We clean hulls, quay walls and intake channels, and we build our own field equipment. Divers with hand scrapers hold up most jobs, so we need a tethered underwater cleaning vehicle that scrapes off shell and weed.

1. It works on steel, concrete and glass-fibre faces, from floors through vertical walls to flat hull bottoms. It also runs along 90° inside corners and cleans both faces there in one pass.
2. Each pass cleans at least 1 m of width in total, in one band or several, at any speed up to 0.3 m/s.
3. Faces may be 10 mm out of flat. It must keep driving, and the operator must be able to lift the cleaning gear 10 mm clear from the surface.
4. Working depth is 15 m in sea water. It should float level and close to neutral.
5. Our power pack gives 65 l/min of thin oil at 210 bar. The 30 m coaxial umbilical feeds through its core, returns through its jacket and ends in an M33x2 coupling. It also carries 24 V DC at 5 A and an RS-485 pair.
6. Cutting the supply at the surface must stop every motor.
7. Ready to hoist, without its umbilical, it fits a boat deck space of 2.6 by 1.7 m and weighs at most 260 kg. The umbilical's anchorage takes a 2,200 N pull.
8. The crew change between flat and corner work in the water, without tools.
9. Water inlets keep fingers out to ISO 13857.
10. Seals and other wearing parts can be renewed in our workshop.
11. We need six a year. This is a premium tool: reliability comes before first cost. Our shop works metal and sheet plastic. It cannot laminate glass fibre, and six a year will not pay for hard moulds.

## Design

**One machine for a face and a corner**

The awkward need is a vehicle that runs on one plane and also on two planes at right angles. A rigid L-shaped frame handles only the corner, and two separate machines double the motors and the deck space. I take two halves, hinged along their inner edges, each with its own thruster, drive wheel, two castors and brush. Opened flat they share one face; folded, each has its own.

A powered fold would need its own ram, valve and hoses, for something done a few times a day. Afloat the halves weigh almost nothing, so the fold is set by hand. Two telescopic stays hold it, with pins 608 mm apart when folded and 422 mm of travel. A clamp lever on each has a dog point that enters a hole in the rod at either end of travel; four turns free it. The price is a rule: never fold or unfold it out of the water. A rule won't stop a 115 kg half from falling on someone, so each stay also needs a catch that a float frees only in the water; it has to be tried in a swell.

**Holding on**

Magnets fail on concrete and glass fibre, so thrust must press the vehicle on. Each half has a 370 mm propeller in a 400 mm duct, leaning 30° away from the hinge. I reckon on 1,200 N each. Flat, 1,200 × cos 30° = 1,040 N presses each half on, and the sideways parts cancel through the hinge. Folded, each face gets 1,200 × (cos 30° + sin 30°) = 1,640 N. Upright ducts with the same mouths would send their jets together at right angles 285 mm out. With the lean, the axes meet at 30° and about 780 mm out.

The annulus round the 160 mm pod is 0.093 m². An ideal jet of 1,200 N through it needs about 2.1 kW. A 19 cm³ gear motor giving 41 N m at 990 rpm supplies 4.3 kW, which leaves half for losses. The outlet guard's bars cover a seventh of the jet, and I reckon that they take about 0.5 kW of that half. I expect about 172 bar at the vehicle at full flow, still to be measured. That gives 19 × 17.2 / 2π × 0.85 = 44 N m before valve, regulator and pipes take their share. The 41 N m need 160 bar, so their losses must be worked out and kept under 12.

The shaft runs in two 6004 bearings in an oil-filled cartridge; the lower one takes the thrust, and the motor none. With an axial factor of 1.15, (9.95 / 1.38)³ is about 375 million turns, or 6,000 hours. The lip seals run on a hard-chromed sleeve that slides off for renewal. Two 16 mm trunnion pins carry the duct. At 1,400 N they press its 10 mm PVC wall, less the pin's 1 mm chamfer, with 1,400 / (2 × 16 × 9) = 4.9 MPa.

**Driving**

A 100 cm³ orbital motor turns each 210 mm wheel directly. At 3 l/min it makes 30 rpm less leakage, which is 0.3 m/s. The tyre can use only 525 × 0.3 × 0.105 = 17 N m of its 190. I accept the excess because the motor's own shaft and bearings carry the wheel.

Opened flat, the pinned halves stand on six wheels, so with a rigid mount a hollow under one tyre would leave it hanging. The mount therefore swings against two springs, 15 mm up and 28 mm down at the tyre, with 525 N on a flat face. Two tyres pull 2 × 525 × 0.3 = 315 N. In a 10 mm hollow the load falls to about 446 N and the pull to 268 N. I estimate the drag at top speed as 220 to 290 N, so the tyres may slip there. Softer springs with the same load on the flat must be worked out and tried.

**Cleaning outboard**

A brush under each duct would make a narrower vehicle, but it would sit across the inlet and feed it loosened shell. I put the brushes on arms, with their axes beyond the decks' outer edges, 580 mm from the pivot on the lower half and 420 mm on the upper. Each sweeps about 560 mm.

A small ram acts about 71 mm from each arm's pivot. At 27 bar it pushes with 848 N, so the lower brush presses with 848 × 71 / 580 = 104 N. At 20 bar the upper one gives 107 N. On a floor the brush's submerged weight brings this to about 160 N. Scraping then takes 160 × 0.27 × 0.5 = 22 N m, and I allow 17 N m for water drag; that is 39 of the 40 the 32 cm³ motor is rated at, all estimated. If trials show more, the ram pressure must come down.

Twelve coiled tines per disc follow the surface. At 150 rpm and 0.3 m/s the vehicle advances 10 mm from tine to tine, and each sole is 20 mm long.

**Oil, power and stopping**

The pack already supplies oil, so hydraulic motors save a high-power electric system under water. Each half takes 20 l/min for thrust, 3 for drive, 5 for the brush and 0.5 for lift: 57 l/min in all. A drilled splitter on the rail divides the umbilical's core and jacket between two valve blocks. Each block has four cartridge valves under a hood. With the coils dead, every valve shuts off the supply. At most four 8 W coils per half are live, 64 W in all.

At 15 m the hood's top carries 0.15 MPa: 0.4 × 0.15 × 152² / 7.5² = 25 MPa, against about 40 for ABS. That leaves out creep and the gland's hole, so the hood isn't shown to hold: a thicker or ribbed top has to be worked out, then soak-tested.

Rigid 8 mm stainless pipes run over the floats, and hoses take over where things move. Whatever crosses the fold dips to the hinge first, so its length hardly changes.

**Bodies without laminate or hard moulds**

Each deck is 20 mm ABS, routed and painted. ABS creeps under a tight screw, so flanged stainless sleeves and threaded inserts carry the preload. The top floats are formed from 6 mm ABS sheet, with slopes that release from the mould, and they flood round sawn foam cores. Solid foam blocks under the deck are milled or routed. Ducts are sawn from PVC pipe, so I leave 3 mm all round for its poor roundness and seal the gap.

Brackets are laser cut and bent, rails bent from 19 mm tube, and shafts and bushes turned. Propellers are sand cast in A356, then bored and broached. The pod caps are printed in nylon. Plastics separate the metal groups, so the main aluminium groups get their own zincs, and so does the lower rail, which carries the splitter.

**Putting it together**

Inserts, sleeves and cores are bonded to the deck first, then the top float, and the duct is hung and sealed. The hinge leaves follow, then the cartridge with its motor and the outlet guard from above, and the propeller from below. Next come castors, lift gear and sprung wheel, then valve box and pipes, the rail, lower floats and brush. The halves are pinned together last and the stays fitted. For a seal change, the brush and its lift beam come off first, then the inlet guard and propeller from below.

**Check against the brief**

1. Surfaces: scraping is to be tested. Corners: partly missed. Each brush cleans a band on its own face, but leaves a strip beside the corner, about 0.85 m on one face and 1.0 m on the other, for hand work. Each strip is wider than one 0.56 m brush, so closing both would take four more brushes and 4 × 5 = 20 l/min, and the pack has 8 to spare. Would you accept extra passes there, opened flat with an outer brush along the corner? Under a flat bottom the brush's weight works against the ram, and only about 50 N is left; if that scrapes too little, the ram needs a higher setting there.
2. Width: met, 2 × 0.56 = 1.12 m in two bands. Speed: the oil flow gives 0.3 m/s; grip is to be tested.
3. Out of flat: wheel travel is met at 15 and 28 mm, pull in hollows open until the springs are settled. Brush lift: met, about 23 mm on the lower half and 20 mm on the upper, so over a 10 mm hump 10 mm or more is left. The upper brush's inner edge is only 140 mm from the pivot. With the lower ram's 5.5 mm of pull it would rise 140 × sin 4.4° = 11 mm and barely clear the hump, so the upper ram pulls 10.5 mm, for 140 × sin 8.2° = 20 mm. A notch for the raised arm costs 0.2 litres of foam.
4. Depth: open for the hood, and to be tested. Buoyancy: I estimate 213 litres displaced, about 218 kg in sea water. If the full 230 kg allowance is used up, it needs 12 / (1.025 − 0.15) = 14 litres more foam. Each vehicle is trimmed in a tank.
5. Supply: met, 57 of 65 l/min and under 3 of 5 A, with an M33x2 inlet.
6. Stop: met by the valves' centre positions. The vehicle then lets go of a wall.
7. Space: met, 2.33 by 1.47 m opened flat, of 2.6 by 1.7. Mass: 230 kg of 260, to be weighed. Anchorage: the 8 mm tow plate bears on the deck's edge when pulled upward, and bends there with 2,200 × 23 / (47 × 8² / 6) = 101 MPa, against a yield of about 205; deck and bond are to be pull-tested at 2,200 N.
8. Change-over: no tools; handling in a swell is to be tested. A safeguard against folding it on deck is missed: the stay catch, and a float that frees it both flat and folded, have to be worked out.
9. Inlet: 8 mm slots, with the blades about 20 mm behind. ISO 13857 asks for 20 mm behind slots of up to 8, so nothing is left for tolerance: the slots must be narrower, and gauged on the first one. Through an open outlet an arm could reach the blades, so it has a guard too, with 38 mm squares about 230 mm from them; ISO 13857 allows squares of up to 40 mm from 200 mm. The thrust this costs has to be measured.
10. Renewal: met for the seals, their track, the bushes, the bearings and the tines. A worn drive tyre is cut off and a new one glued on.
11. Volume: no piece needs a hard mould. Cost: not costed.

I have yet to put the stay catches, the softer springs, the stiffer hood top and the narrower inlet slots into the model that follows. I won't release it without them.

design.py (build123d, millimetres) builds the pieces and their assembly, and ends with product, the parts list, where each made piece names the folder of its shop programs. Part 1 of 5:

FILE: design.py
"""Folding underwater cleaning vehicle: two mirrored halves, each with a thruster, a drive wheel, two castors and a brush."""
from functools import cache
from math import atan2, cos, degrees, hypot, radians, sin, tan

from build123d import *


# Sizes are those of the lower half: x along the hinge, y from the front row of posts, z from the surface.
DECK_TOP, DECK_T, DECK_END, DECK_FRONT, DECK_CORNER = 270, 20, 655, -30, 150
LOWER_BACK, UPPER_BACK = (625, 10), (655, 60)  # each deck's edge at the hinge, and its corner radius
DECK_UNDER = DECK_TOP - DECK_T
HINGE_Y, HINGE_Z, FOLD_RANGE = 660, 330, 90
FOLD = HINGE_Y + HINGE_Z  # the halves are mirrored in the plane y + z = FOLD
PLATE_T, HEAVY_T, PLATE_BEND = 6, 8, 1.5  # hinge leaves and stay plates; hangers and levers; the inside radius, in thicknesses
LEAF_X, LEAF_Y, LEAF_W, LEAF_TOE, LEAF_BOSS, LEAF_BOLTS = 495, 586, 72, 32, 22, (34, 42)
BUSH_D, BUSH_BORE, BUSH_L, BUSH_FLANGE, PIVOT_D, PIVOT_L = 16, 12.2, 11.8, 2, 12, 12
BUSH_PRESS, PIVOT_THREAD, PIVOT_HOLE = 0.1, 16, 10.1  # the bore closes by the press; the pins are ISO 7379
INNER_LEAF = 56
OUTER_LEAF = INNER_LEAF + PLATE_T + BUSH_FLANGE
LINER_D, LINER_BORE, LINER_FLANGE = 16, 9, (30, 3)  # sleeves through the deck, bonded in flush and painted, take the preload of every rail foot and hinge bolt
INSERT_D, INSERT_FLANGE, INSERT_PLAY = 14, (24, 3), 0.2  # threaded, bonded in flush from above and painted like the deck; every bracket is drawn up metal to metal
TOW_AT, TOW_REACH, TOW_W, TOW_BOSS, TOW_EYE, TOW_PITCH = (-618, 77), 54, 60, 18, 14, 30  # the tether's strong point

# Floats
SKIN, FLOAT_END, FLOAT_FRONT, FLOAT_BACK, FLOAT_H = 4.3, 608, 22, 610, 219  # the skin is 6 mm sheet, drawn down
BOND = 0.1  # glue line, and a gland's sealing ring
VENT_D, VENT_Y = 8, 455  # in the crown; round its cores the float floods and drains by the duct opening and the hose ways
SIDE_SLOPE, END_SLOPE, QUARTER_SLOPE, ROOF_SLOPE, ROOF_APEX = 58, 80, 74, 13.5, 253
QUARTER = ((FLOAT_END, 490), (230, FLOAT_BACK))  # the cut rear corners
NOSE_R, QUARTER_R, RIDGE_R, ROOF_R = 105, 60, 30, 400
SCOOP, SCOOP_R, SCOOP_BLEND = (415, 75, 125), 52, 14
BLOCK_H, BLOCK_FRONT, BLOCK_BACK = 100, 14, 100
LONG_BLOCK = [(-345, BLOCK_FRONT), (125, BLOCK_FRONT), (180, BLOCK_BACK), (-210, BLOCK_BACK), (-210, 225), (-345, 225)]  # its heel trims the wheel's end
END_BLOCK = [(338, 135), (455, 135), (530, 250), (530, 355), (420, 395), (338, 395)]
REAR_BLOCK, REAR_H = [(-420, 350), (-340, 350), (-340, 590), (450, 590), (450, 645), (-420, 645)], 130
ARCH_FROM, ARCH_TO, ARCH_X, ARCH_R = 243, 480, 520, 133
# Three sawn foam blocks lie in each top float. The wheel's end is filled and the valve box's end only in part, so that the vehicle floats level
CORE_FROM, CORE_END, CORE_GAP = 205, 589, 2
CORE_CUTS = ((28, 36, 8), (602, -33, -18))  # front and rear: y at the inner foot, lean with height, skew toward the end
BOX_CORE_END, BOX_CORE_FRONTS, BOX_CORE_REAR = 368, ((44, 32, 0), (235, 32, 0)), (590, -32, -14)  # shorter in the upper half, which has no splitter to carry
DUCT_CORE_H, DUCT_CORE_BACK = 196, 228

# Rail
RAIL_D, RAIL_WALL, RAIL_Z, RAIL_END, RAIL_CORNER, RAIL_BEND = 19, 2, 590, 635, 115, 38
RAIL_KNEE, RAIL_FOOT, POST_PITCH, CORNER_POST, END_POST, POST_NOTCH = 380, 605, 340, 125, 355, 5
PLUG_COLLAR, PLUG_SPIGOT, PLUG_D = 10, 14, 14.8
POST_L = RAIL_Z - POST_NOTCH - DECK_TOP - PLUG_COLLAR
LUG_SIDE, LUG_EYE, LUG_EYE_AT, LUG_CLIP = 46, 16, 23, 8  # lifting lugs, near each half's centre of gravity; slung from a spreader, they load the pinned stays only lightly
FRONT_POSTS = [(k * POST_PITCH, 0) for k in (-1.5, -0.5, 0.5, 1.5)]
END_POSTS = [(s * RAIL_END, y) for s in (1, -1) for y in (CORNER_POST, END_POST)]
RAIL_FEET = FRONT_POSTS + END_POSTS + [(s * RAIL_END, RAIL_FOOT) for s in (1, -1)]

# Stays; lengths run from the pin on the lower half
STAY_Y, STAY_Z = 145, 415
EYE_D, EYE_T, EYE_L, BALL_D, BALL_W = 24, 9, 42, 15.9, 12  # rod end ISO 12240-4, series K, M8
STAY_X = RAIL_END + RAIL_D / 2 + PLATE_T + PLUG_COLLAR + BALL_W / 2
STAY_L = hypot(FOLD - STAY_Y - STAY_Z, FOLD - STAY_Y - STAY_Z)
STAY_TRAVEL = 2 * (HINGE_Y - STAY_Y) - STAY_L
STAY_TUBE_L, STAY_ROD_D, STAY_ROD_L, STAY_NECK, PISTON_D, PISTON_L = 501, 12, 476, 22, 14.6, 16
COLLAR_D, COLLAR_L, COLLAR_SOCKET, COLLAR_SCREW, COLLAR_NECK = 28, 60, 8, 32, (23, 16)
DOG_D, DOG_L, DOG_HOLE, UNLOCKED = 5.5, 4, 5.7, 1440  # the lever's dog point pins the rod when folded and when flat; four turns free it
DOG_LEAD, DOG_MOUTH, OVERTRAVEL = 0.8, 7.2, 1  # each stop lies 1 mm past its hole, and the chamfered dog finds the countersink from 1.6 mm away
KEY_PIN, ROD_KEYWAY = (3, 10), (3.2, 1.4)  # a pin in the collar runs in a keyway, and keeps the holes facing the dog
CLAMP_SPAN, CLAMP_BOLTS, U_PITCH = ((-45, 35), (-72, 42)), (-55, 28), RAIL_D + 6
SHACKLE_AT, SHACKLE_D, SHACKLE_JAW, SHACKLE_L = (21, -30), 10, 20, 40  # on the stay plate
ANODE_Z, ANODE_L, ANODE_T = 310, 300, 8
DISC_ANODE, HUB_ANODE, HUB_ANODE_PCD = (50, 8.5, 12), (62, 38, 8), 50  # zinc, on each group of aluminium pieces that plastics insulate from the rest

# Tether splitter: a drilled manifold
SPLITTER_Y, SPLITTER_Z, SPLITTER_BOLTS, SPLITTER_PLATE = 210, 525, (-20, 20), (150, 64)
MANIFOLD, MANIFOLD_BACK, MANIFOLD_SCREWS = (50, 100, 110), 20, [(30, -20), (-30, -20)]
OUTLET_PITCH, INLET_JACKET, MANIFOLD_JACKET_L, MANIFOLD_TUBE_L = 48, 31, 32, 48
RETURN_WAY, RETURN_LINK = (10, 30), (17, 87)  # x and z of the drilling that joins the outlets' jackets; x and depth of that down to the inlet's

DUCT_Y, DUCT_Z, DUCT_TILT, DUCT_D, DUCT_WALL, DUCT_L, DUCT_MITRE = 184, 521, 30, 400, 10, 360, 20
# Pipe of this size is up to 1.2 mm large and 5 mm out of round, so it passes deck, cores and skin with 3 mm all round, and sealant fills the gap in the skin.
# Two trunnions under the deck enter holes in its wall: they set its depth and clocking, and take the thrust
DUCT_GAP, OPENING_Y, OPENING = 3, 334, (484, 408)
TRUNNION_BAR, TRUNNION_L, TRUNNION_D, TRUNNION_PLAY, TRUNNION_BOLTS = 20, 58, 16, 0.1, (16, 46)
GUARD_L, GUARD_T, GUARD_RIM, GUARD_BARS, GUARD_WINDOW, GUARD_WINDOWS = 426, 3, 12, (2, 5), (8, 95), (37, 4)  # ISO 13857: 8 mm slots, over 20 mm from the blades
RIB_H, RIB_END_H, RIB_TAB, RIB_PLAY = 22, 8, 4, 0.2  # three ribs on edge under the cross bars; matted shut, the guard takes 12.3 kPa with under 100 MPa
RIB_PITCH = GUARD_WINDOW[1] + GUARD_BARS[1]
GUARD_BOLTS, GUARD_BOLTS_Y, GUARD_PILOT = (384, 72), -2, (3.3, 18)  # in the middle of the duct's wall
OUTLET_GUARD, OUTLET_WINDOW, OUTLET_PCD = (406, 4), (38, 3, 10), 392  # squares, bars and count; ISO 13857: squares of up to 40 mm, over 200 mm from the blades
POD_D, POD_BORE, POD_TOP, POD_L, POD_FLOOR, POD_STEP = 160, 146, -42, 118, 20, (152, 5)
CAP_H, CAP_R, CAP_WALL, CAP_SCREWS = 40, 30, 3, [(0, 16), (0, -16)]
VANES, VANE_T, VANE_TOP, VANE_H = 6, 6, -45, 90
VANE_SEAT, SEAT_LEAD, VANE_SLOT = 384, 1, (6.2, 2)  # each vane stands on the shoulder of a bored seat in the duct, and in a slot of the pod
# Bearing cartridge between motor and propeller
MOTOR_FACE, MOTOR_H, MOTOR_PILOT, MOTOR_SPIGOT, PILOT_RECESS, MOTOR_BOLTS = -122, 104, 82.55, 6.35, 7, 106.4  # SAE A flange (ISO 3019-1)
CARTRIDGE_D, CARTRIDGE_L, CARTRIDGE_FLANGE, CARTRIDGE_FLANGE_T, CARTRIDGE_PCD, SEAL_PCD = 70, 81, 142, 18, 130, 60
BEARING_ID, BEARING_OD, BEARING_W, BEARING_TOP = 20, 42, 12, -160  # 6004
BEARING_SEAT, JOURNAL, HUB_SEAT = BEARING_OD + 0.01, BEARING_ID + 0.01, BEARING_ID - 0.03  # H7, k5, f7
# The cartridge is nine tenths full of oil. A V-ring throws off grit; behind it two lip seals, back to back with grease between, run on a ground and hard-chromed sleeve
SLEEVE_D, SLEEVE_L, SEAL_D, SEAL_W, SEAL_PLATE_T, SEAL_SPIGOT, GLAND_DEPTH = 25, 16, 35, 7, 14, 3, 1.5
TRACK_L, TRACK_LEAD, TRACK_GLAND, TRACK_CORD = 25, (2, 1), (22.3, 2), 1.5  # the seals' sleeve: DIN 3760 lead-in; an O-ring, squeezed 22 %, seals it to the shaft
SEAL_FLOOR, SEAL_FLOOR_BORE = 2, 26.5
V_RING, V_RING_BORE, V_RING_PRESS = (33, 6), 24, 0.8  # it is stretched over the sleeve, and its lip is pushed back by the seal plate
OIL_GROOVE, OIL_HOLE, OIL_PLUG_L = (6, 1), 4, 8  # fill and drain plugs open into a groove round the spacer
HEAD_D, HEAD_L, SOCKET_D, SOCKET_L, SHAFT_L = 26.5, 31, 16, 28, 153
HUB_TOP = BEARING_TOP - 2 * BEARING_W - SLEEVE_L - TRACK_L
PROP_D, PROP_PITCH, BLADES, BLADE_SPAN, PROP_HUB_D, PROP_HUB_L, PROP_NECK = 370, 220, 4, 66, 64, 58, (56, 2)
PROP_KEY, PROP_KEY_AT, END_WASHER, LOCK_WASHER = (6, 36), -29, (34, 5, 8.5), 2
RISER_AT, RISER_L, BANJO_H, BANJO_RING, BANJO_REACH, BANJO_TURNS = [(58, -13), (58, 13)], 56, 16, 1.5, 36, (12, 35)
KEYS = {16: (5, 10.3), 20: (6, 12.8), 25: (8, 15.8)}  # DIN 6885: shaft: key width, keyway floor in the hub

# Drive wheel; heights run along the axle from the motor's flange
WHEEL_X, WHEEL_Y, WHEEL_D, TYRE_W, RIM_D, RIM_DISH = -510, 112, 210, 55, 120, (100, 22)
TREAD_BLOCKS, TREAD_GROOVE = 20, (9, 6)  # staggered blocks, which press through slime
WHEEL_SHOULDER, WHEEL_HUB_L, WHEEL_BOSS, WHEEL_SHAFT = 20, 40, (50, 7), 25
WHEEL_FLANGE_T, MOUNT_PILOT, MOUNT_BOLT_HOLE = 16, 83, 13  # SAE A, as on the thruster motor
# The wheel's mount swings between two hangers, 15 mm up and 28 down at the tyre. Two springs put 525 N on the tyre (300 at full droop), nine tenths of the
# hold-down at this end, so the castor beside it only steadies the vehicle. The tyres pull 315 N at a friction of 0.3; top speed takes 220 to 290 N
MOUNT_W, MOUNT_T, MOUNT_TOP, SWING_Y, SWING_BAR, SWING_BOLTS = 150, 10, 182, 290, 40, (64, 20)
SPRING_Y, SPRING_PITCH, SPRING_D, SPRING_WIRE, SPRING_COILS, SPRING_FREE = 154, 100, 48, 5, 6, 103  # 11.5 N/mm each
GUIDE_FLANGE, GUIDE_SPIGOT, GUIDE_D, GUIDE_BORE, GUIDE_SLOT, GUIDE_BUMP, GUIDE_DROOP = (48, 4), (36, 10), 26, 12.2, (24, 13), 10, 18
GUIDE_TUBE_D, GUIDE_TUBE_WALL = 12, 1.5  # through each guide, from the deck's insert to the stop washer: it takes the screw's preload
SWING_RANGE, MOUNT_ANODE = (-7.1, 3.8), 110
SPRING_L = DECK_UNDER - GUIDE_FLANGE[1] - MOUNT_TOP
GUIDE_STOP = DECK_UNDER - MOUNT_TOP - GUIDE_BUMP
GUIDE_L = GUIDE_STOP + GUIDE_BUMP + MOUNT_T + GUIDE_DROOP
WHEEL_PORTS = [(50, 14, 110), (50, -14, 110)]
CASTOR_X, CASTOR_Y, CASTOR_D, CASTOR_W, CASTOR_RIM, TRAIL, FORK_GAP, FORK_T = 580, 500, 200, 50, 95, 52, 62, 5
CASTOR_PLATE, CASTOR_BOLTS = (110, 135), (80, 105)  # EN 12532 top plate

# Brush, and the ram that swings its arm from 4.4 degrees up (8.2 on the upper half) to 8 down
LIFT_Y, LIFT_Z, LIFT_X, BEAM_W, BEAM_T = 280, 145, 265, 60, 20
HANGER_W, HANGER_FOOT, HANGER_BOLT, HANGER_PITCH, HANGER_BOSS = 100, 64, 44, 44, 20
RAM_X, RAM_Y, LEVER_H, LEVER_BOSS, RAM_ROD, CLEVIS_GAP, CLEVIS_W = -230, 470, 77, 17, 12, 12.4, 24.8
RAM_PIN_L = 25
RAM_L, RAM_SLOPE = hypot(RAM_Y - LIFT_Y, LEVER_H), degrees(atan2(LEVER_H, RAM_Y - LIFT_Y))
ARM_W, ARM_H, ARM_WEB, ARM_POCKET, ARM_NOSE, ARM_TAIL, ARM_BOLTS = 90, 20, 7, 60, 50, 615, (36, 36)
ARM_RELIEF, BEAM_ANODE = (140, 394, 7), 200  # from, to and depth: there the lifted arm passes under the long float
ARM_WAY = (100, 22)  # width and depth of a notch in the upper long float, whose arm is lifted further
NOSE_CHAMFER = 20
REACHES = (580, 420)  # two sets of bolt holes: the lower brush is set out, the upper one in
RAM_BARS = (27, 20)  # in step with the reaches: each brush is pressed on with 105 N, and with 160 on a floor, where its submerged weight adds
BRUSH_PILOT, BRUSH_BOLTS, BRUSH_SHAFT, BRUSH_SHOULDER, BRUSH_PORTS = 31.5, 45, 16, 9, [(14, 36, 52), (-14, 36, 52)]  # OMM face mount
BRUSH_HUB_D, BRUSH_HUB_L, BRUSH_FLANGE, BRUSH_FLANGE_T, BRUSH_FLANGE_AT, BRUSH_PCD, BRUSH_WASHER = 32, 33, 120, 8, 14, 96, (28, 4, 6.6)
DISC_D, DISC_T, DISC_TOP, RING_ID, RING_OD, RING_T, RING_PCD = 375, 15, 104, 124, 196, 6, 172
TINES, TINE_D, TINE_ROOT, TINE_KNEE, TINE_HOOK, TINE_BEND, KNEE_BEND, TINE_SLOPE, TINE_LEG = 12, 5, 68, 204, 24, 13, 30, 45, 81
# Each tine is coiled under the disc. Its tip gives 0.5 N/mm and sinks about 20 mm at work, so the tines follow the arm's tilt and the surface;
# snagged, it swings back 150 mm and rises over 25 before the wire reaches 1000 MPa
TINE_COIL_AT, TINE_COIL_R, TINE_COILS, TINE_COIL_PITCH, COIL_POCKET = 122, 20, 3, 7, (48, 6)
TIP_D, TIP_NECK, TIP_FLARE, TIP_L, TIP_GRIP = 12, (8, 12), 30, 50, 26
TIP_SOLE = 36  # to the tip's axis: under load the sole lies flat and scrapes a track 20 mm wide, twice the advance from tine to tine at top speed

# Valve box, on the slope of the top float
BOX_X, BOX_Y, BOX_L, BOX_W, BOX_H, BOX_CORNER = 433, 300, 270, 280, 66, 10
WELL, WELL_AT, WELL_R, WELL_FLOOR = (174, 134), (23, 47), 12, 10
# Four screws pass through the block's corners, outside the hood's O-ring, into bosses that stand through the float's skin; the well has a closed floor
BOSS_D, BOSS_FLANGE, BOSS_PROUD, BOSS_POCKET, BOX_SCREW_L, HEAD_WAY = 12, (26, 6), 0.5, (28, 15), 80, 11
# Size 08 cartridge cavities (C8-4 and C8-2): 3/4-16 UNF, then steps as diameter and depth, each with a 30 degree lead-in below its side port
CAVITY, THRUST_CAVITY, LEAD_IN = [(17.5, 18.2), (15.88, 32.4), (14.27, 46.4), (12.7, 58)], [(17.5, 18.2), (12.7, 35)], 30
VALVE_TAP, UNF, VALVE_SEAT = (19.05, 11.5), 25.4 / 16, (20.6, 2.5)  # the O-ring's seat is milled straight, not with the port tool's taper
VALVE_HEX, COIL_D, COIL_L, COIL_GAP, COIL_NUT = 8, 36, 37, 4, (19, 14)  # size 08: a valve with two coils stands 100 mm above the block, with one 59
LEVEL_A, LEVEL_P, LEVEL_B, LEVEL_T, LEVEL_SUPPLY, LEVEL_CROSS = 51, 37, 23, 9, 35, 31
VALVE_Y, RETURN_Y, CROSS_Y, PORT_D, DRAIN_D, GALLERY_D = -50, -76, -32, 6, 7, 10
GALLERY_STEP = (7, 56)  # the pressure and tank galleries are drilled in two steps from each end, through the axes of the four-way cavities
WHEEL_VALVE, SUPPLY_X, LIFT_VALVE, BRUSH_VALVE, RETURN_X, THRUST_VALVE = -66, -30, 12, 54, 108, (-80, 35)
FRONT_PORTS = [(WHEEL_VALVE, LEVEL_B), (WHEEL_VALVE, LEVEL_A), (LIFT_VALVE, LEVEL_B), (LIFT_VALVE, LEVEL_A), (BRUSH_VALVE, LEVEL_A), (RETURN_X, LEVEL_B)]
SIDE_PORTS = [(RETURN_Y, LEVEL_P), (THRUST_VALVE[1], LEVEL_A)]  # the thruster's oil returns straight to the supply's jacket
FOUR_WAY = [(x, VALVE_Y) for x in (WHEEL_VALVE, BRUSH_VALVE, LIFT_VALVE)]
BRANCH_D, BRANCH_L = 12.5, BOX_W / 2 - CROSS_Y  # from the cross gallery to the thruster valve
JACKET_D, JACKET_L, CORE_D, CORE_L, CORE_TUBE_L = 22.5, 68, 12, BOX_W / 2 + CROSS_Y, 85  # the supply: its core runs on through the pressure gallery to the cross gallery
DRAIN_FROM = 39  # height in the supply's mouth, from where a slanting drilling joins the tank gallery to the jacket
RELIEF_AT, BOX_ANODE = (-80, 40), (-95, 33)  # in the rear wall, and on the left one
REGULATOR_AT, REGULATOR_L, REGULATOR_ROOM = 13, 35, (12.5, 52)  # behind the fittings of the six front ports
ELBOW_AT, ELBOW_BEND, ELBOW_TURN, FERRULE_L = 68, 52, 214, 75
HOOD_H, HOOD_T, HOOD_BASE, HOOD_TOP, HOOD_CORNER, HOOD_EDGE = 115, 7.7, (232, 242), (192, 152), 28, 22  # 12 mm sheet, drawn down; it bears 15 m of water
HOOD_SCREWS = [(x, s * 133) for x in (-90, -30, 30, 90) for s in (1, -1)] + [(s * 128, y) for y in (-100, 0, 100) for s in (1, -1)]
HOOD_CROWN = 7.5  # the sheet thins most at the top
HOOD_RING, HOOD_CORD, GROOVE, LINK_GLAND, FEED_GLAND_H = (241, 248, 30), 3, (3.9, 2.3), (-66, -12), 52  # the O-ring is squeezed 23 %
BOARD, BOARD_T, BOARD_HOLES, SPACER_H = (110, 80), 1.6, (100, 70), 10
VALVE_PLUGS, SUPPLY_PLUGS = [(22 * k - 33, -32) for k in range(4)], [(-20, 32), (20, 32)]

# Pipework
PIPE_D, PIPE_WALL, PIPE_BEND, FITTING_L, PIPE_GRIP, UNION_L = 8, 1, 16, 24, 10, 40
PIPE_RUNS = [(42, 319), (27, 297)]  # y and z of the two wheel pipes along the front
BRUSH_RUNS = [(242, 489), (213, 501)]  # x and z of the two brush pipes over the roof
UNION_RUNS, JOGGLE_X = [(34, 331), (17, 303)], (-254, -284, -318)  # past the last strap they step off the float, so that a 17 mm spanner goes round each union
STRAP_X, STRAP_Y, STRAP_H, STRAP_W, STRAP_T, STRAP_BEND, STRAP_FOOT, SADDLE_T, PAD_D = 240, 14, 132, 22, 2, 2, 28, 12, 26
WHEEL_HOSE_D, WHEEL_HOSE_HOLES, BRUSH_HOSE_HOLE, LIFT_HOSE_HOLE = 22, [(-380, 6), (-408, 6)], (232, 430), (400, 455)
HOSE_WAYS = {32: BRUSH_HOSE_HOLE, 28: LIFT_HOSE_HOLE}  # by diameter, through float and deck; a hose's nut passes beside the other hose
FLOAT_HOLES = {**HOSE_WAYS, VENT_D: (0, VENT_Y)}
# Twin clips keep the hoses under the deck away from the inlet, the discs and the gap over each arm: the lift's behind the duct,
# the lower brush's beside its arm, the upper brush's between two floats
BRUSH_HOSE_D, LIFT_HOSE_D, CLIP_W, CLIP_T, CLIP_TAIL, CLIP_REACH = 10, 6, 15, 2, 8, 18
ARM_CLIP, DECK_CLIP, LIFT_CLIPS = (ARM_W / 2 - CLIP_TAIL, 330), (225, 60), [(s * 180, 565) for s in (1, -1)]
BRUSH_SEATS = [(CLIP_REACH + k * BRUSH_HOSE_D, CLIP_T + BRUSH_HOSE_D / 2) for k in range(2)]  # from the clip's screw and its back: side by side
LIFT_SEATS = [(CLIP_REACH, CLIP_T + (k + 0.5) * LIFT_HOSE_D) for k in range(2)]  # one on the other
# Before their unions the brush pipes lie in two P-clips, tail on tail, on a stand that is bonded to the roof
P_CLIP_REACH, STAND_Y, STAND_W, STAND_FOOT, STAND_PILOT = 14.5, 250, 16, (40, 6), 15
STAND_X, STAND_TOP = BRUSH_RUNS[0][0] - P_CLIP_REACH, BRUSH_RUNS[0][1] + PIPE_D / 2
STAND_H = STAND_TOP - DECK_TOP - ROOF_APEX + STAND_X * tan(radians(ROOF_SLOPE)) - BOND
LINK_D, LINK_CLIP = 6, (318, 600)  # a P-clip on the lower deck holds the link cable's bight at the hinge, out of the ducts

PITCH = {3: 0.5, 4: 0.7, 5: 0.8, 6: 1, 8: 1.25, 10: 1.5, 12: 1.75}
# Blind threads, as diameter and depth
EYE_TAP, PISTON_TAP, END_TAP, SEAL_TAP, PIVOT_TAP, HOOD_TAP, SPACER_TAP = (8, 22), (6, 11), (8, 18), (4, 12), (10, 20), (5, 10), (3, 6)
PORT_TAP, REGULATOR_TAP, SUPPLY_TAP, INLET_TAP, SMALL_TAP = (14, 13), (14, 26), (24, 16), (33, 16), (8, 9)
ANODE_TAP, HUB_TAP, BAR_TAP, MANIFOLD_TAP = (8, 16), (5, 11), (8, 17), (8, 16)
PILOT_D, DUCT_SEAT, LINK_HOLE, FEED_HOLE = 3.8, DUCT_D + 2 * DUCT_GAP, 12.5, 25.5
FINE, SMALL_FINE, INLET_FINE = 1.5, 1, 2  # pitch of the hydraulic ports (ISO 9974) and glands; of the M8 plugs; of the M33 inlet
UP, DOWN = (Align.CENTER, Align.CENTER, Align.MIN), (Align.CENTER, Align.CENTER, Align.MAX)
CUT = Mode.SUBTRACT


# ---------------------------------------------------------------- frames and patterns

def frame(origin, z_dir, x_dir=(1, 0, 0)):
    return Plane(origin, x_dir=x_dir, z_dir=z_dir).location


def point(place, *at):
    return (place * Pos(*at)).position


def grid(dx, dy, x=0, y=0):
    return [(x + a * dx / 2, y + b * dy / 2) for a in (-1, 1) for b in (-1, 1)]


def circle(pcd, count, start=0):
    return [(pcd / 2 * cos(radians(start + 360 * k / count)), pcd / 2 * sin(radians(start + 360 * k / count))) for k in range(count)]


def at_height(points, z):
    return [Pos(x, y, z) for x, y in points]


FLIP = Rot(180, 0, 0)
ON_DECK = Pos(0, 0, DECK_TOP)
DUCT = Pos(0, DUCT_Y, DUCT_Z) * Rot(DUCT_TILT, 0, 0)
ROOF = Pos(BOX_X, BOX_Y, ROOF_APEX - BOX_X * tan(radians(ROOF_SLOPE))) * Rot(0, ROOF_SLOPE, 0)
BOX = ON_DECK * ROOF * Pos(0, 0, BOSS_PROUD)
AXLE = frame((WHEEL_X, WHEEL_Y, WHEEL_D / 2), (0, 1, 0))
SWING_X = MOUNT_W / 2 + BUSH_FLANGE
HANGERS = [Pos(x, y, DECK_UNDER) * Rot(0, 0, turn) for x, y, turn in (
    (LIFT_X, LIFT_Y, 0), (-LIFT_X, LIFT_Y, 180), (RAM_X + HEAVY_T / 2, RAM_Y, 180), (WHEEL_X + SWING_X, SWING_Y, 0), (WHEEL_X - SWING_X, SWING_Y, 180))]
BRACKET_BOLTS = [tuple(point(h, HANGER_BOLT, s * HANGER_PITCH / 2, 0))[:2] for h in HANGERS for s in (1, -1)]
SPRINGS = [(WHEEL_X + s * SPRING_PITCH / 2, SPRING_Y) for s in (1, -1)]
TOW_BOLTS = [(TOW_AT[0], TOW_AT[1] + s * TOW_PITCH / 2) for s in (1, -1)]
HINGE_BOLTS = [p for s in (1, -1) for p in grid(*LEAF_BOLTS, s * LEAF_X, LEAF_Y)]
CASTOR_SCREWS = [p for s in (1, -1) for p in grid(*CASTOR_BOLTS, s * CASTOR_X, CASTOR_Y)]
TRUNNION_X, TRUNNION_Z = OPENING[1] / 2, DECK_UNDER - TRUNNION_BAR / 2
TRUNNION_Y = DUCT_Y + (DUCT_Z - TRUNNION_Z) * tan(radians(DUCT_TILT))  # on the duct's axis
TRUNNIONS = [frame((s * TRUNNION_X, TRUNNION_Y, TRUNNION_Z), (-s, 0, 0), (0, 1, 0)) for s in (1, -1)]
TRUNNION_SCREWS = [(s * (TRUNNION_X + x), TRUNNION_Y) for s in (1, -1) for x in TRUNNION_BOLTS]
TRUNNION_HOLES = [frame((0, TRUNNION_BAR / 2, -z), (0, 1, 0)) for z in TRUNNION_BOLTS]
DUCT_HOLES = [DUCT.inverse() * place * Pos(0, 0, TRUNNION_X - DUCT_D / 2) * FLIP for place in TRUNNIONS]
LINERS = RAIL_FEET + HINGE_BOLTS
UPPER_INSERTS = BRACKET_BOLTS + CASTOR_SCREWS + SPRINGS + TRUNNION_SCREWS
LOWER_INSERTS = UPPER_INSERTS + TOW_BOLTS
LOWER_CLIPS, UPPER_CLIPS = LIFT_CLIPS + [LINK_CLIP], LIFT_CLIPS + [DECK_CLIP]
STAND_HOLE = frame((0, 0, 0), (0, 1, 0))
BOX_SCREWS = grid(BOX_L - 2 * BOX_CORNER, BOX_W - 2 * BOX_CORNER)
CARTRIDGE_SCREWS, SEAL_SCREWS, DISC_SCREWS = [circle(pcd, 4, 45) for pcd in (CARTRIDGE_PCD, SEAL_PCD, BRUSH_PCD)]
MOTOR_SCREWS, WHEEL_MOTOR_BOLTS, BRUSH_MOTOR_SCREWS = circle(MOTOR_BOLTS, 2, 90), circle(MOTOR_BOLTS, 2), circle(BRUSH_BOLTS, 3, 90)
HUB_HOLES = [p * FLIP for p in at_height(circle(HUB_ANODE_PCD, 2), -PROP_HUB_L)]
OIL_PORTS = [frame((0, s * CARTRIDGE_D / 2, BEARING_TOP - MOTOR_FACE - BEARING_W - SLEEVE_L / 2), (0, s, 0)) for s in (1, -1)]
SPACER_HOLES = [frame((0, s * BEARING_OD / 2, -SLEEVE_L / 2), (0, s, 0)) for s in (1, -1)]
VANE_TURNS = [360 * (k + 0.5) / VANES for k in range(VANES)]
INLET = Pos(0, 0, -DUCT_L) * Rot(-DUCT_MITRE, 0, 0)  # the duct's mitred end
GUARD_SCREWS = grid(*GUARD_BOLTS, 0, GUARD_BOLTS_Y)
OUTLET_SCREWS = circle(OUTLET_PCD, 4, 45)
COLLAR_HOLE = frame((COLLAR_D / 2, 0, COLLAR_SCREW), (1, 0, 0), (0, 1, 0))
PIN_HOLE = frame((0, COLLAR_D / 2, COLLAR_SCREW), (0, 1, 0))
DOG_HOLES = [frame((STAY_ROD_D / 2, 0, OVERTRAVEL + COLLAR_SCREW + z), (1, 0, 0), (0, 1, 0)) for z in (0, STAY_TRAVEL)]
BOARD_SCREWS = grid(*BOARD_HOLES, *WELL_AT)
STRAP_TOES = [(s * STRAP_X, STRAP_Y - STRAP_FOOT + 10) for s in (1, -1)]
SLOPE = frame((0, FLOAT_FRONT, 0), (0, -sin(radians(SIDE_SLOPE)), cos(radians(SIDE_SLOPE))))  # the float's front face; y runs up it
STRAP_HEEL = STRAP_H / sin(radians(SIDE_SLOPE))
STRAP_SEATS = [SLOPE * Pos(s * STRAP_X, STRAP_HEEL + STRAP_FOOT - 10, 0) for s in (1, -1)]
BOX_FRONT = frame((0, -BOX_W / 2, 0), (0, -1, 0))  # on each wall of the box, y is the height
BOX_LEFT = frame((-BOX_L / 2, 0, 0), (-1, 0, 0), (0, -1, 0))
BOX_RIGHT = frame((BOX_L / 2, 0, 0), (1, 0, 0), (0, 1, 0))
BOX_REAR = frame((0, BOX_W / 2, 0), (0, 1, 0), (-1, 0, 0))
PORTS = [BOX_FRONT * Pos(x, h) for x, h in FRONT_PORTS] + [BOX_LEFT * Pos(-y, h) for y, h in SIDE_PORTS]
PRESSURE_ENDS, TANK_ENDS = [[BOX_LEFT * Pos(-VALVE_Y, h), BOX_RIGHT * Pos(VALVE_Y, h)] for h in (LEVEL_P, LEVEL_T)]
BRUSH_END_HOLE, CROSS, BRANCH = BOX_RIGHT * Pos(VALVE_Y, LEVEL_B), BOX_LEFT * Pos(-CROSS_Y, LEVEL_CROSS), BOX_REAR * Pos(-THRUST_VALVE[0], LEVEL_CROSS)
SMALL_ENDS = PRESSURE_ENDS + TANK_ENDS + [BRUSH_END_HOLE]
SUPPLY, RELIEF, BOX_ANODE_HOLE = BOX_FRONT * Pos(SUPPLY_X, LEVEL_SUPPLY), BOX_REAR * Pos(*RELIEF_AT), BOX_LEFT * Pos(*BOX_ANODE)
DRAIN_WAY = Vector(0, -BOX_W / 2 - VALVE_Y, DRAIN_FROM - LEVEL_T)
DRAIN = frame((SUPPLY_X, -BOX_W / 2, DRAIN_FROM), DRAIN_WAY)
REAR_WALL = BOX_W / 2 - WELL_AT[1] - WELL[1] / 2
GALLERY_ENDS = PRESSURE_ENDS + TANK_ENDS
# Drillings that end in another: places, diameter, depth
DRILLINGS = [([p * Pos(0, 0, -REGULATOR_ROOM[1]) for p in PORTS[:6]], PORT_D, BOX_W / 2 + VALVE_Y - REGULATOR_ROOM[1]),
             (PORTS[6:7], GALLERY_D, BOX_L / 2 + SUPPLY_X), (PORTS[7:], PORT_D, BOX_L / 2 + THRUST_VALVE[0]), ([CROSS], GALLERY_D, BOX_L / 2 + SUPPLY_X),
             ([BRUSH_END_HOLE], PORT_D, BOX_L / 2 - BRUSH_VALVE), ([DRAIN], DRAIN_D, DRAIN_WAY.length),
             (GALLERY_ENDS, *GALLERY_STEP), ([p * Pos(0, 0, -GALLERY_STEP[1]) for p in GALLERY_ENDS], PORT_D, BOX_L / 2 + 1 - GALLERY_STEP[1])]
SPLITTER = Pos(RAIL_D / 2 - RAIL_END + PLATE_T + MANIFOLD_BACK, SPLITTER_Y, SPLITTER_Z)
OUTLETS, TETHER_PORT = [Pos(0, s * OUTLET_PITCH / 2, MANIFOLD[2] / 2) for s in (-1, 1)], Pos(0, 0, -MANIFOLD[2] / 2) * FLIP
MANIFOLD_ENDS = [frame((x, -MANIFOLD[1] / 2, z), (0, -1, 0)) for x, z in ((0, 0), RETURN_WAY)] + [Pos(RETURN_LINK[0], 0, MANIFOLD[2] / 2)]
MANIFOLD_WAYS = [(BRANCH_D, (MANIFOLD[1] + OUTLET_PITCH) / 2)] * 2 + [(BRANCH_D, RETURN_LINK[1])]
MANIFOLD_HOLES = [frame((-MANIFOLD_BACK, y, z), (-1, 0, 0), (0, 1, 0)) for y, z in MANIFOLD_SCREWS]
HOOD_LEAN = degrees(atan2((HOOD_BASE[1] - HOOD_TOP[1]) / 2, HOOD_H))
FEED_GLAND = Pos(0, -HOOD_BASE[1] / 2 + FEED_GLAND_H * tan(radians(HOOD_LEAN)), FEED_GLAND_H) * Rot(90 - HOOD_LEAN, 0, 0)
BANJO_Z = MOTOR_FACE + MOTOR_H + RISER_L + BANJO_RING
BANJOS = [DUCT * Pos(x, y, BANJO_Z + BANJO_H / 2) * Rot(0, 0, turn) for (x, y), turn in zip(RISER_AT, BANJO_TURNS)]


def from_port(index, length):
    """A pipe's end in its fitting on the valve box, and its first corner."""
    return [point(BOX * PORTS[index], 0, 0, z) for z in (FITTING_L - PIPE_GRIP, length)]


def to_banjo(index, length):
    return [point(BANJOS[index], x, 0, 0) for x in (length, BANJO_REACH - PIPE_GRIP)]


def to_union(index):
    return [(JOGGLE_X[0], *PIPE_RUNS[index]), *[(x, *UNION_RUNS[index]) for x in JOGGLE_X[1:]]]


def over_roof(index, *ys):
    x, z = BRUSH_RUNS[index]
    return [(x, y, z) for y in ys]


PIPES = {name: [Vector(p) for p in corners] for name, corners in {
    "Wheel pipe": [*from_port(0, 52), (335, *PIPE_RUNS[0]), *to_union(0)],
    "Wheel return": [*from_port(1, 54), (360, *PIPE_RUNS[1]), *to_union(1)],
    "Brush pipe": [*from_port(4, 84), (500, 76, 505), (268, 76, 552), *over_roof(0, 92, 285)],
    "Brush return": [*from_port(5, 72), (560, 88, 528), (262, 98, 562), *over_roof(1, 112, 305)],
    "Thruster return": [*from_port(6, 56), *to_banjo(0, 170)],
    "Thruster pipe": [*from_port(7, 56), *to_banjo(1, 180)],
}.items()}


# ---------------------------------------------------------------- features

def rod(d, z0, z1, mode=Mode.ADD):
    with Locations((0, 0, min(z0, z1))):
        Cylinder(d / 2, abs(z1 - z0), align=UP, mode=mode)


def hexagon(across, z0, z1, mode=Mode.ADD):
    with BuildSketch(Plane.XY.offset(z0)) as section:
        RegularPolygon(across / 2, 6, major_radius=False)
    extrude(section.sketch, z1 - z0, mode=mode)


def holes(places, d, depth):
    with Locations(*places):
        rod(d, 0, -depth, CUT)


def tapped(places, d, depth, pitch=None):
    """Blind threads; the tap drill goes three pitches further."""
    pitch = pitch or PITCH[d]
    holes(places, d, depth)
    holes(places, round(d - pitch + 0.01, 1), depth + 3 * pitch)


def drilled(places, d, depth):
    """Blind holes that end in the drill's point."""
    holes(places, d, depth)
    with Locations(*[place * Pos(0, 0, -depth) for place in places]):
        Cone(0, d / 2, 0.3 * d, align=DOWN, mode=CUT)


def rims(part, *rings):
    """The round edges on the z axis that have one of these (diameter, height)."""
    return [e for e in part.edges().filter_by(GeomType.CIRCLE) if any(abs(2 * e.radius - d) < 0.01 and (e.arc_center - Vector(0, 0, z)).length < 0.01 for d, z in rings)]


def border(faces):
    """The edges round a patch of faces."""
    edges = [e for f in faces for e in f.edges()]
    return [e for e in edges if sum(e.is_same(other) for other in edges) == 1]


def keyway(bore, z0, z1):
    width, floor = KEYS[bore]
    with Locations((0, floor / 2, (z0 + z1) / 2)):
        Box(width, floor, abs(z1 - z0), mode=CUT)


def key_shape(shaft, length, z, mode):
    """A round-ended key on the +y side of a shaft, or its seat."""
    width, floor = KEYS[shaft]
    high = min(width, 7)
    with BuildSketch(Plane((0, floor - 0.3 - high, z), x_dir=(0, 0, 1), z_dir=(0, 1, 0))) as outline:
        SlotOverall(length, width)
    extrude(outline.sketch, high, mode=mode)


def strip(corners, thickness, radius, plane):
    """The section of a bent sheet: its middle line through these corners."""
    corners = [Vector(p) for p in corners]
    ways = [(b - a).normalized() for a, b in zip(corners, corners[1:])]
    mitres = [(a + b).rotate(Axis.Z, 90) * (thickness / 2 / (1 + a.dot(b))) for a, b in zip(ways[:1] + ways, ways + ways[-1:])]
    with BuildSketch(plane) as section:
        Polygon(*[p - m for p, m in zip(corners, mitres)], *[p + m for p, m in zip(corners, mitres)][::-1], align=None)
        for corner, mitre, a, b in zip(corners[1:], mitres[1:], ways, ways[1:]):
            inward = mitre if a.cross(b).Z > 0 else -mitre
            fillet(section.vertices().sort_by_distance(corner + inward)[0], radius)
            fillet(section.vertices().sort_by_distance(corner - inward)[0], radius + thickness)
    return section.sketch


def lug(base, centre, radius, plane, skirt=0):
    """An outline that tapers from two base corners to a round boss; skirt carries it on square below them."""
    (x0, y0), (x1, y1) = base
    with BuildSketch(plane) as outline:
        with BuildLine():
            ends = []
            for corner, side in zip(base, (1, -1)):
                to = Vector(centre) - Vector(corner)
                turn = side * (1 if centre[1] > y0 else -1) * atan2(radius, (to.length ** 2 - radius ** 2) ** 0.5)
                ends.append(Vector(corner) + to.rotate(Axis.Z, degrees(turn)) * cos(turn))
            low = [(x0, y0 + skirt), (x1, y1 + skirt)] if skirt else []
            Polyline(ends[0], base[0], *low, base[1], ends[1])
            TangentArc(ends[0], ends[1], tangent=ends[0] - Vector(base[0]))
        make_face()
    return outline.sketch


def bent(corners, radius, d, wall=0):
    """Tube or wire bent through these corners."""
    with BuildPart() as piece:
        with BuildLine() as path:
            FilletPolyline(*corners, radius=radius)
        with BuildSketch(Plane(corners[0], z_dir=Vector(corners[1]) - Vector(corners[0]))):
            Circle(d / 2)
            if wall:
                Circle(d / 2 - wall, mode=CUT)
        sweep(path=path.wire())
    return piece.part


@cache
def mirrored(piece):
    with BuildPart() as other:
        add(piece.mirror(Plane.YZ))
    return other.part


# ---------------------------------------------------------------- deck, floats, hinge

@cache
def make_deck(back=LOWER_BACK, inserts=tuple(LOWER_INSERTS), clips=tuple(LOWER_CLIPS), top=1):
    """top is the side, along z, that carries the float."""
    with BuildPart() as deck:
        with BuildSketch(Plane.XY.offset(-DECK_T / 2)) as plan:
            with Locations((0, (DECK_FRONT + back[0]) / 2)):
                Rectangle(2 * DECK_END, back[0] - DECK_FRONT)
            fillet(plan.vertices().group_by(Axis.Y)[-1], back[1])
            fillet(plan.vertices().group_by(Axis.Y)[0], DECK_CORNER)
            with Locations((0, OPENING_Y)):
                SlotOverall(*OPENING, rotation=90, mode=CUT)
        extrude(amount=DECK_T)
        for points, d, flange in ((inserts, INSERT_D, INSERT_FLANGE), (LINERS, LINER_D, LINER_FLANGE)):
            holes(at_height(points, DECK_T / 2), d + INSERT_PLAY, DECK_T)
            with Locations(*at_height(points, top * DECK_T / 2)):
                rod(flange[0] + INSERT_PLAY, 0, -top * flange[1], CUT)
        holes(at_height([*STRAP_TOES, *clips], DECK_T / 2), PILOT_D, DECK_T)
        holes(at_height(WHEEL_HOSE_HOLES, DECK_T / 2), WHEEL_HOSE_D, DECK_T)
        for d, at in HOSE_WAYS.items():
            holes([Pos(*at, DECK_T / 2)], d, DECK_T)
    return deck.part


def make_upper_deck():
    return make_deck(UPPER_BACK, tuple(UPPER_INSERTS), tuple(UPPER_CLIPS), -1)


@cache
def make_deck_insert(d=INSERT_D, flange=INSERT_FLANGE, bore=8):
    with BuildPart() as insert:
        rod(flange[0], 0, -flange[1])
        rod(d, 0, -DECK_T)
        chamfer(rims(insert, (d, -DECK_T)), 0.5)
        rod(bore, 0, -DECK_T, CUT)
    return insert.part


def make_deck_sleeve():
    return make_deck_insert(LINER_D, LINER_FLANGE, LINER_BORE)


@cache
def make_tow_plate():
    """Takes the lanyard of the tether's grip; it reaches out along y."""
    with BuildPart() as plate:
        extrude(lug([(-TOW_W / 2, 0), (TOW_W / 2, 0)], (0, TOW_REACH), TOW_BOSS, Plane.XY.offset(-HEAVY_T / 2), -TOW_BOSS), HEAVY_T, dir=(0, 0, 1))
        fillet(plate.edges().filter_by(Axis.Z).group_by(Axis.Y)[0], 8)
        holes([Pos(s * TOW_PITCH / 2, 0, HEAVY_T / 2) for s in (1, -1)], 9, HEAVY_T)
        holes([Pos(0, TOW_REACH, HEAVY_T / 2)], TOW_EYE, HEAVY_T)
    return plate.part


@cache
def float_form(inset):
    """The top float as a solid, inset from its outer skin; it reaches below the deck, for trimming."""
    def wall(foot, outward, slope):
        normal = Vector(outward).normalized() * sin(radians(slope)) + Vector(0, 0, cos(radians(slope)))
        return Plane(Vector(foot) - normal * inset, z_dir=normal)

    def uprights():
        return [e for e in form.edges() if e.bounding_box().min.Z < -19 and e.bounding_box().max.Z > 0]

    fall, span = tan(radians(ROOF_SLOPE)), FLOAT_END + 90
    (x0, y0), (x1, y1) = QUARTER
    with BuildPart() as form:
        with BuildSketch(Plane.XZ.offset(30)) as gable:
            crown = (ROOF_APEX - FLOAT_H) / fall
            Polygon((-span, -30), (span, -30), (span, ROOF_APEX - span * fall), (crown, FLOAT_H), (-crown, FLOAT_H), (-span, ROOF_APEX - span * fall), align=None)
            fillet(gable.vertices().group_by(Axis.Y)[-1], ROOF_R)
            if inset:
                offset(amount=-inset, kind=Kind.INTERSECTION)
        extrude(amount=-(FLOAT_BACK + 90))
        split(bisect_by=Plane.XY.offset(-20))
        for s in (1, -1):
            split(bisect_by=wall((0, FLOAT_BACK if s > 0 else FLOAT_FRONT), (0, s), SIDE_SLOPE), keep=Keep.BOTTOM)
            split(bisect_by=wall((s * FLOAT_END, 0), (s, 0), END_SLOPE), keep=Keep.BOTTOM)
            split(bisect_by=wall((s * x0, y0), (s * (y1 - y0), x0 - x1), QUARTER_SLOPE), keep=Keep.BOTTOM)
        fillet([e for e in uprights() if e.center().Y < BOX_Y], NOSE_R - inset)
        fillet([e for e in uprights() if e.center().Y > BOX_Y], QUARTER_R - inset)
        fillet(border([f for f in form.faces() if f.normal_at().Z > 0.9]), RIDGE_R - inset)
        with Locations(*[(s * SCOOP[0], *SCOOP[1:]) for s in (1, -1)]):
            Sphere(SCOOP_R + inset, rotation=(0, 0, -90), mode=CUT)
            Cylinder(SCOOP_R + inset, FLOAT_H / 2, rotation=(0, 0, -90), align=UP, mode=CUT)
        fillet(border([f for f in form.faces() if abs((f.radius or 0) - SCOOP_R - inset) < 0.01]), SCOOP_BLEND - inset)
    return form.part


@cache
def make_top_float():
    with BuildPart() as skin:
        add(float_form(0))
        split(bisect_by=Plane.XY.offset(BOND))
        add(float_form(SKIN), mode=CUT)
        with Locations(ON_DECK.inverse() * DUCT):
            rod(DUCT_SEAT, 20, -2 * DUCT_L, CUT)
        for d, at in FLOAT_HOLES.items():
            holes([Pos(*at, FLOAT_H)], d, FLOAT_H - BOND)
        holes([ROOF * Pos(x, y, 1) for x, y in BOX_SCREWS], BOSS_D + 2 * INSERT_PLAY, SKIN + 2)
        holes([seat * Pos(0, 0, 1) for seat in STRAP_SEATS], PILOT_D, SKIN + 2)
    return skin.part


def core_section(side, end, gap):
    """The corners, in x and z, of a core beside the duct: under the roof."""
    fall, lean = tan(radians(ROOF_SLOPE)), (side < 0) / tan(radians(END_SLOPE))
    apex = ROOF_APEX - (SKIN + gap) * hypot(1, fall)
    ridge = (end - apex * lean) / (1 - fall * lean)
    return [(side * x, z) for x, z in ((CORE_FROM, 0), (end, 0), (ridge, apex - ridge * fall), (CORE_FROM, apex - CORE_FROM * fall))]


def core(side, end, gap, cuts):
    with BuildSketch(Plane.XZ) as section:
        Polygon(*core_section(side, end, gap), align=None)
    extrude(section.sketch, FLOAT_BACK, dir=(0, 1, 0))
    for (y, lean, skew), keep in zip(cuts, (Keep.TOP, Keep.BOTTOM)):
        split(bisect_by=Plane((side * CORE_FROM, y, 0), z_dir=(-side * tan(radians(skew)), 1, -tan(radians(lean)))), keep=keep)


@cache
def make_float_core():
    with BuildPart() as block:
        core(-1, CORE_END, CORE_GAP, CORE_CUTS)
    return block.part


def boss_pockets(front):
    """The places of the bosses that lie over a box core with this front."""
    places = [ROOF * Pos(x, y, -SKIN) for x, y in BOX_SCREWS]
    return [p for p in places if p.position.X < BOX_CORE_END and p.position.Y > front[0] + p.position.Z * tan(radians(front[1]))]


@cache
def make_box_core(front=BOX_CORE_FRONTS[0]):
    """Bonded to the roof, it carries the valve box."""
    with BuildPart() as block:
        core(1, BOX_CORE_END, BOND, (front, BOX_CORE_REAR))
        holes([Pos(*BRUSH_HOSE_HOLE, FLOAT_H)], max(HOSE_WAYS), FLOAT_H)
        drilled(boss_pockets(front), *BOSS_POCKET)
    return block.part

DUCT_FOOT = (DECK_TOP - DUCT_Z) / cos(radians(DUCT_TILT))  # where the duct's axis meets the deck
DUCT_CORE_L, DUCT_CORE_R, DUCT_CORE_X = DUCT_CORE_H / cos(radians(DUCT_TILT)), DUCT_D / 2 + DUCT_GAP, CORE_FROM - CORE_GAP / 2
DUCT_CORE_SIDE = [(DUCT_CORE_R * tan(radians(22.5)), DUCT_CORE_R), (DUCT_CORE_X, DUCT_CORE_R * 2 ** 0.5 - DUCT_CORE_X), (DUCT_CORE_X, DUCT_CORE_BACK)]
DUCT_CORE = DUCT_CORE_SIDE + [(-x, y) for x, y in reversed(DUCT_CORE_SIDE)]


@cache
def make_duct_core():
    """Lies behind the duct and along it; both ends are cut parallel to the deck."""
    with BuildPart() as block:
        with BuildSketch():
            Polygon(*DUCT_CORE, align=None)
        extrude(amount=2 * DUCT_CORE_L, both=True)
        for z, keep in ((0, Keep.TOP), (DUCT_CORE_L, Keep.BOTTOM)):
            split(bisect_by=Plane(Pos(0, 0, z) * Rot(-DUCT_TILT, 0, 0)), keep=keep)
    return block.part


@cache
def make_block(corners, high=BLOCK_H):
    with BuildPart() as block:
        with BuildSketch(Plane.XY.offset(-high / 2)) as plan:
            Polygon(*corners, align=None)
            for a, b, c in zip(corners, corners[1:] + corners, corners[2:] + corners):
                hollow = (Vector(b) - Vector(a)).cross(Vector(c) - Vector(b)).Z < 0
                fillet(plan.vertices().sort_by_distance(Vector(*b, 0))[0], 12 if hollow else 6)
        extrude(amount=high)
    return block.part


def make_long_float():
    return make_block(tuple(LONG_BLOCK))


@cache
def make_upper_long_float():
    """Notched for the lifted arm; here z points toward the surface."""
    with BuildPart() as block:
        add(make_long_float())
        with Locations((0, 0, BLOCK_H / 2)):
            Box(ARM_WAY[0], 3 * BLOCK_BACK, 2 * ARM_WAY[1], mode=CUT)
    return block.part


def make_end_float():
    return make_block(tuple(END_BLOCK))


def make_rear_float():
    return make_block(tuple(REAR_BLOCK), REAR_H)


@cache
def make_arch_float():
    with BuildPart() as block:
        with BuildSketch(Plane.XY.offset((BLOCK_FRONT - BLOCK_BACK) / 2)) as side:
            Rectangle(ARCH_TO - ARCH_FROM, BLOCK_H, align=(Align.MIN, Align.MAX))
            with Locations((ARCH_X - ARCH_FROM, WHEEL_D / 2 - DECK_UNDER)):
                Circle(ARCH_R, mode=CUT)
            fillet(side.vertices().sort_by(Axis.Y)[:3], 5)
        extrude(amount=BLOCK_BACK - BLOCK_FRONT)
    return block.part


@cache
def make_box_boss():
    """Bonded inside the skin; the valve block is drawn down on its end, metal to metal."""
    neck = BOSS_PROUD + SKIN + BOND
    with BuildPart() as boss:
        rod(BOSS_D, 0, -neck)
        rod(BOSS_FLANGE[0], -neck, -neck - BOSS_FLANGE[1])
        chamfer(rims(boss, (BOSS_D, 0)), 0.3)
        rod(6, 0, -neck - BOSS_FLANGE[1], CUT)
    return boss.part


def angle(corners, width, thickness):
    """A plate bent once; the corners are those of its middle line, in x and z."""
    extrude(strip(corners, thickness, PLATE_BEND * thickness, Plane.XZ), width / 2, both=True)


@cache
def make_leaf(reach):
    axis, half, root = (HINGE_Y - LEAF_Y, HINGE_Z - DECK_TOP), PLATE_T / 2, PLATE_T * (1 + PLATE_BEND)
    with BuildPart() as leaf:
        angle([(LEAF_TOE, half), (half - reach, half), (half - reach, 100)], 2 * (axis[0] + LEAF_BOSS + 5), PLATE_T)
        extrude(lug([(-LEAF_W / 2, root + 20), (LEAF_W / 2, root + 5)], axis, LEAF_BOSS, Plane.YZ, -2 * root - 20), 100, both=True, mode=Mode.INTERSECT)
        fillet(leaf.edges().filter_by(Axis.Z).group_by(Axis.X)[-1], 8)
        holes(at_height(grid(*LEAF_BOLTS), PLATE_T), 9, PLATE_T)
        holes([frame((-reach, *axis), (-1, 0, 0), (0, 1, 0))], BUSH_D if reach == OUTER_LEAF else PIVOT_HOLE, PLATE_T)
    return leaf.part


def make_inner_leaf():
    return make_leaf(INNER_LEAF)


@cache
def make_outer_leaf():
    """On the upper half, so built the other way round."""
    return mirrored(make_leaf(OUTER_LEAF))


@cache
def make_bush():
    with BuildPart() as bush:
        rod(22, -BUSH_FLANGE, 0)
        rod(BUSH_D + BUSH_PRESS, 0, BUSH_L - BUSH_FLANGE)
        chamfer(rims(bush, (BUSH_D + BUSH_PRESS, BUSH_L - BUSH_FLANGE)), 0.5)
        rod(BUSH_BORE, -BUSH_FLANGE, BUSH_L, CUT)
    return bush.part


# ---------------------------------------------------------------- rail and stays

RAIL_SIDE = [(RAIL_END, RAIL_FOOT, PLUG_COLLAR), (RAIL_END, RAIL_FOOT, RAIL_Z - DECK_TOP - RAIL_FOOT + RAIL_KNEE), (RAIL_END, RAIL_KNEE, RAIL_Z - DECK_TOP), (RAIL_END, 0, RAIL_Z - DECK_TOP)]
RAIL_PATH = RAIL_SIDE + [(-x, y, z) for x, y, z in reversed(RAIL_SIDE)]
RAIL_RADII = [RAIL_BEND, RAIL_BEND, RAIL_CORNER, RAIL_CORNER, RAIL_BEND, RAIL_BEND]


@cache
def make_rail():
    return bent(RAIL_PATH, RAIL_RADII, RAIL_D, RAIL_WALL)


@cache
def make_post():
    with BuildPart() as post:
        rod(RAIL_D, 0, POST_L)
        rod(RAIL_D - 2 * RAIL_WALL, 0, POST_L, CUT)
        with Locations((0, 0, POST_L + POST_NOTCH)):
            Cylinder(RAIL_D / 2, 2 * RAIL_D, rotation=(0, 90, 0), mode=CUT)
    return post.part


@cache
def make_tube_plug():
    with BuildPart() as plug:
        rod(RAIL_D, 0, PLUG_COLLAR)
        rod(PLUG_D, PLUG_COLLAR, PLUG_COLLAR + PLUG_SPIGOT)
        chamfer(rims(plug, (PLUG_D, PLUG_COLLAR + PLUG_SPIGOT), (RAIL_D, 0)), 0.5)
        rod(8, 0, PLUG_COLLAR + PLUG_SPIGOT, CUT)
    return plug.part


@cache
def make_lifting_lug():
    """Welded into the corner of rail and post, which lie along its straight edges."""
    with BuildPart() as plate:
        with BuildSketch(Plane.XY.offset(-PLATE_T / 2)) as outline:
            Polygon((LUG_CLIP, 0), (LUG_SIDE, 0), (LUG_SIDE, LUG_SIDE), (0, LUG_SIDE), (0, LUG_CLIP), align=None)
            fillet(outline.vertices().sort_by_distance((LUG_SIDE, LUG_SIDE, 0))[0], LUG_SIDE - LUG_EYE_AT)
            with Locations((LUG_EYE_AT, LUG_EYE_AT)):
                Circle(LUG_EYE / 2, mode=CUT)
        extrude(amount=PLATE_T)
    return plate.part
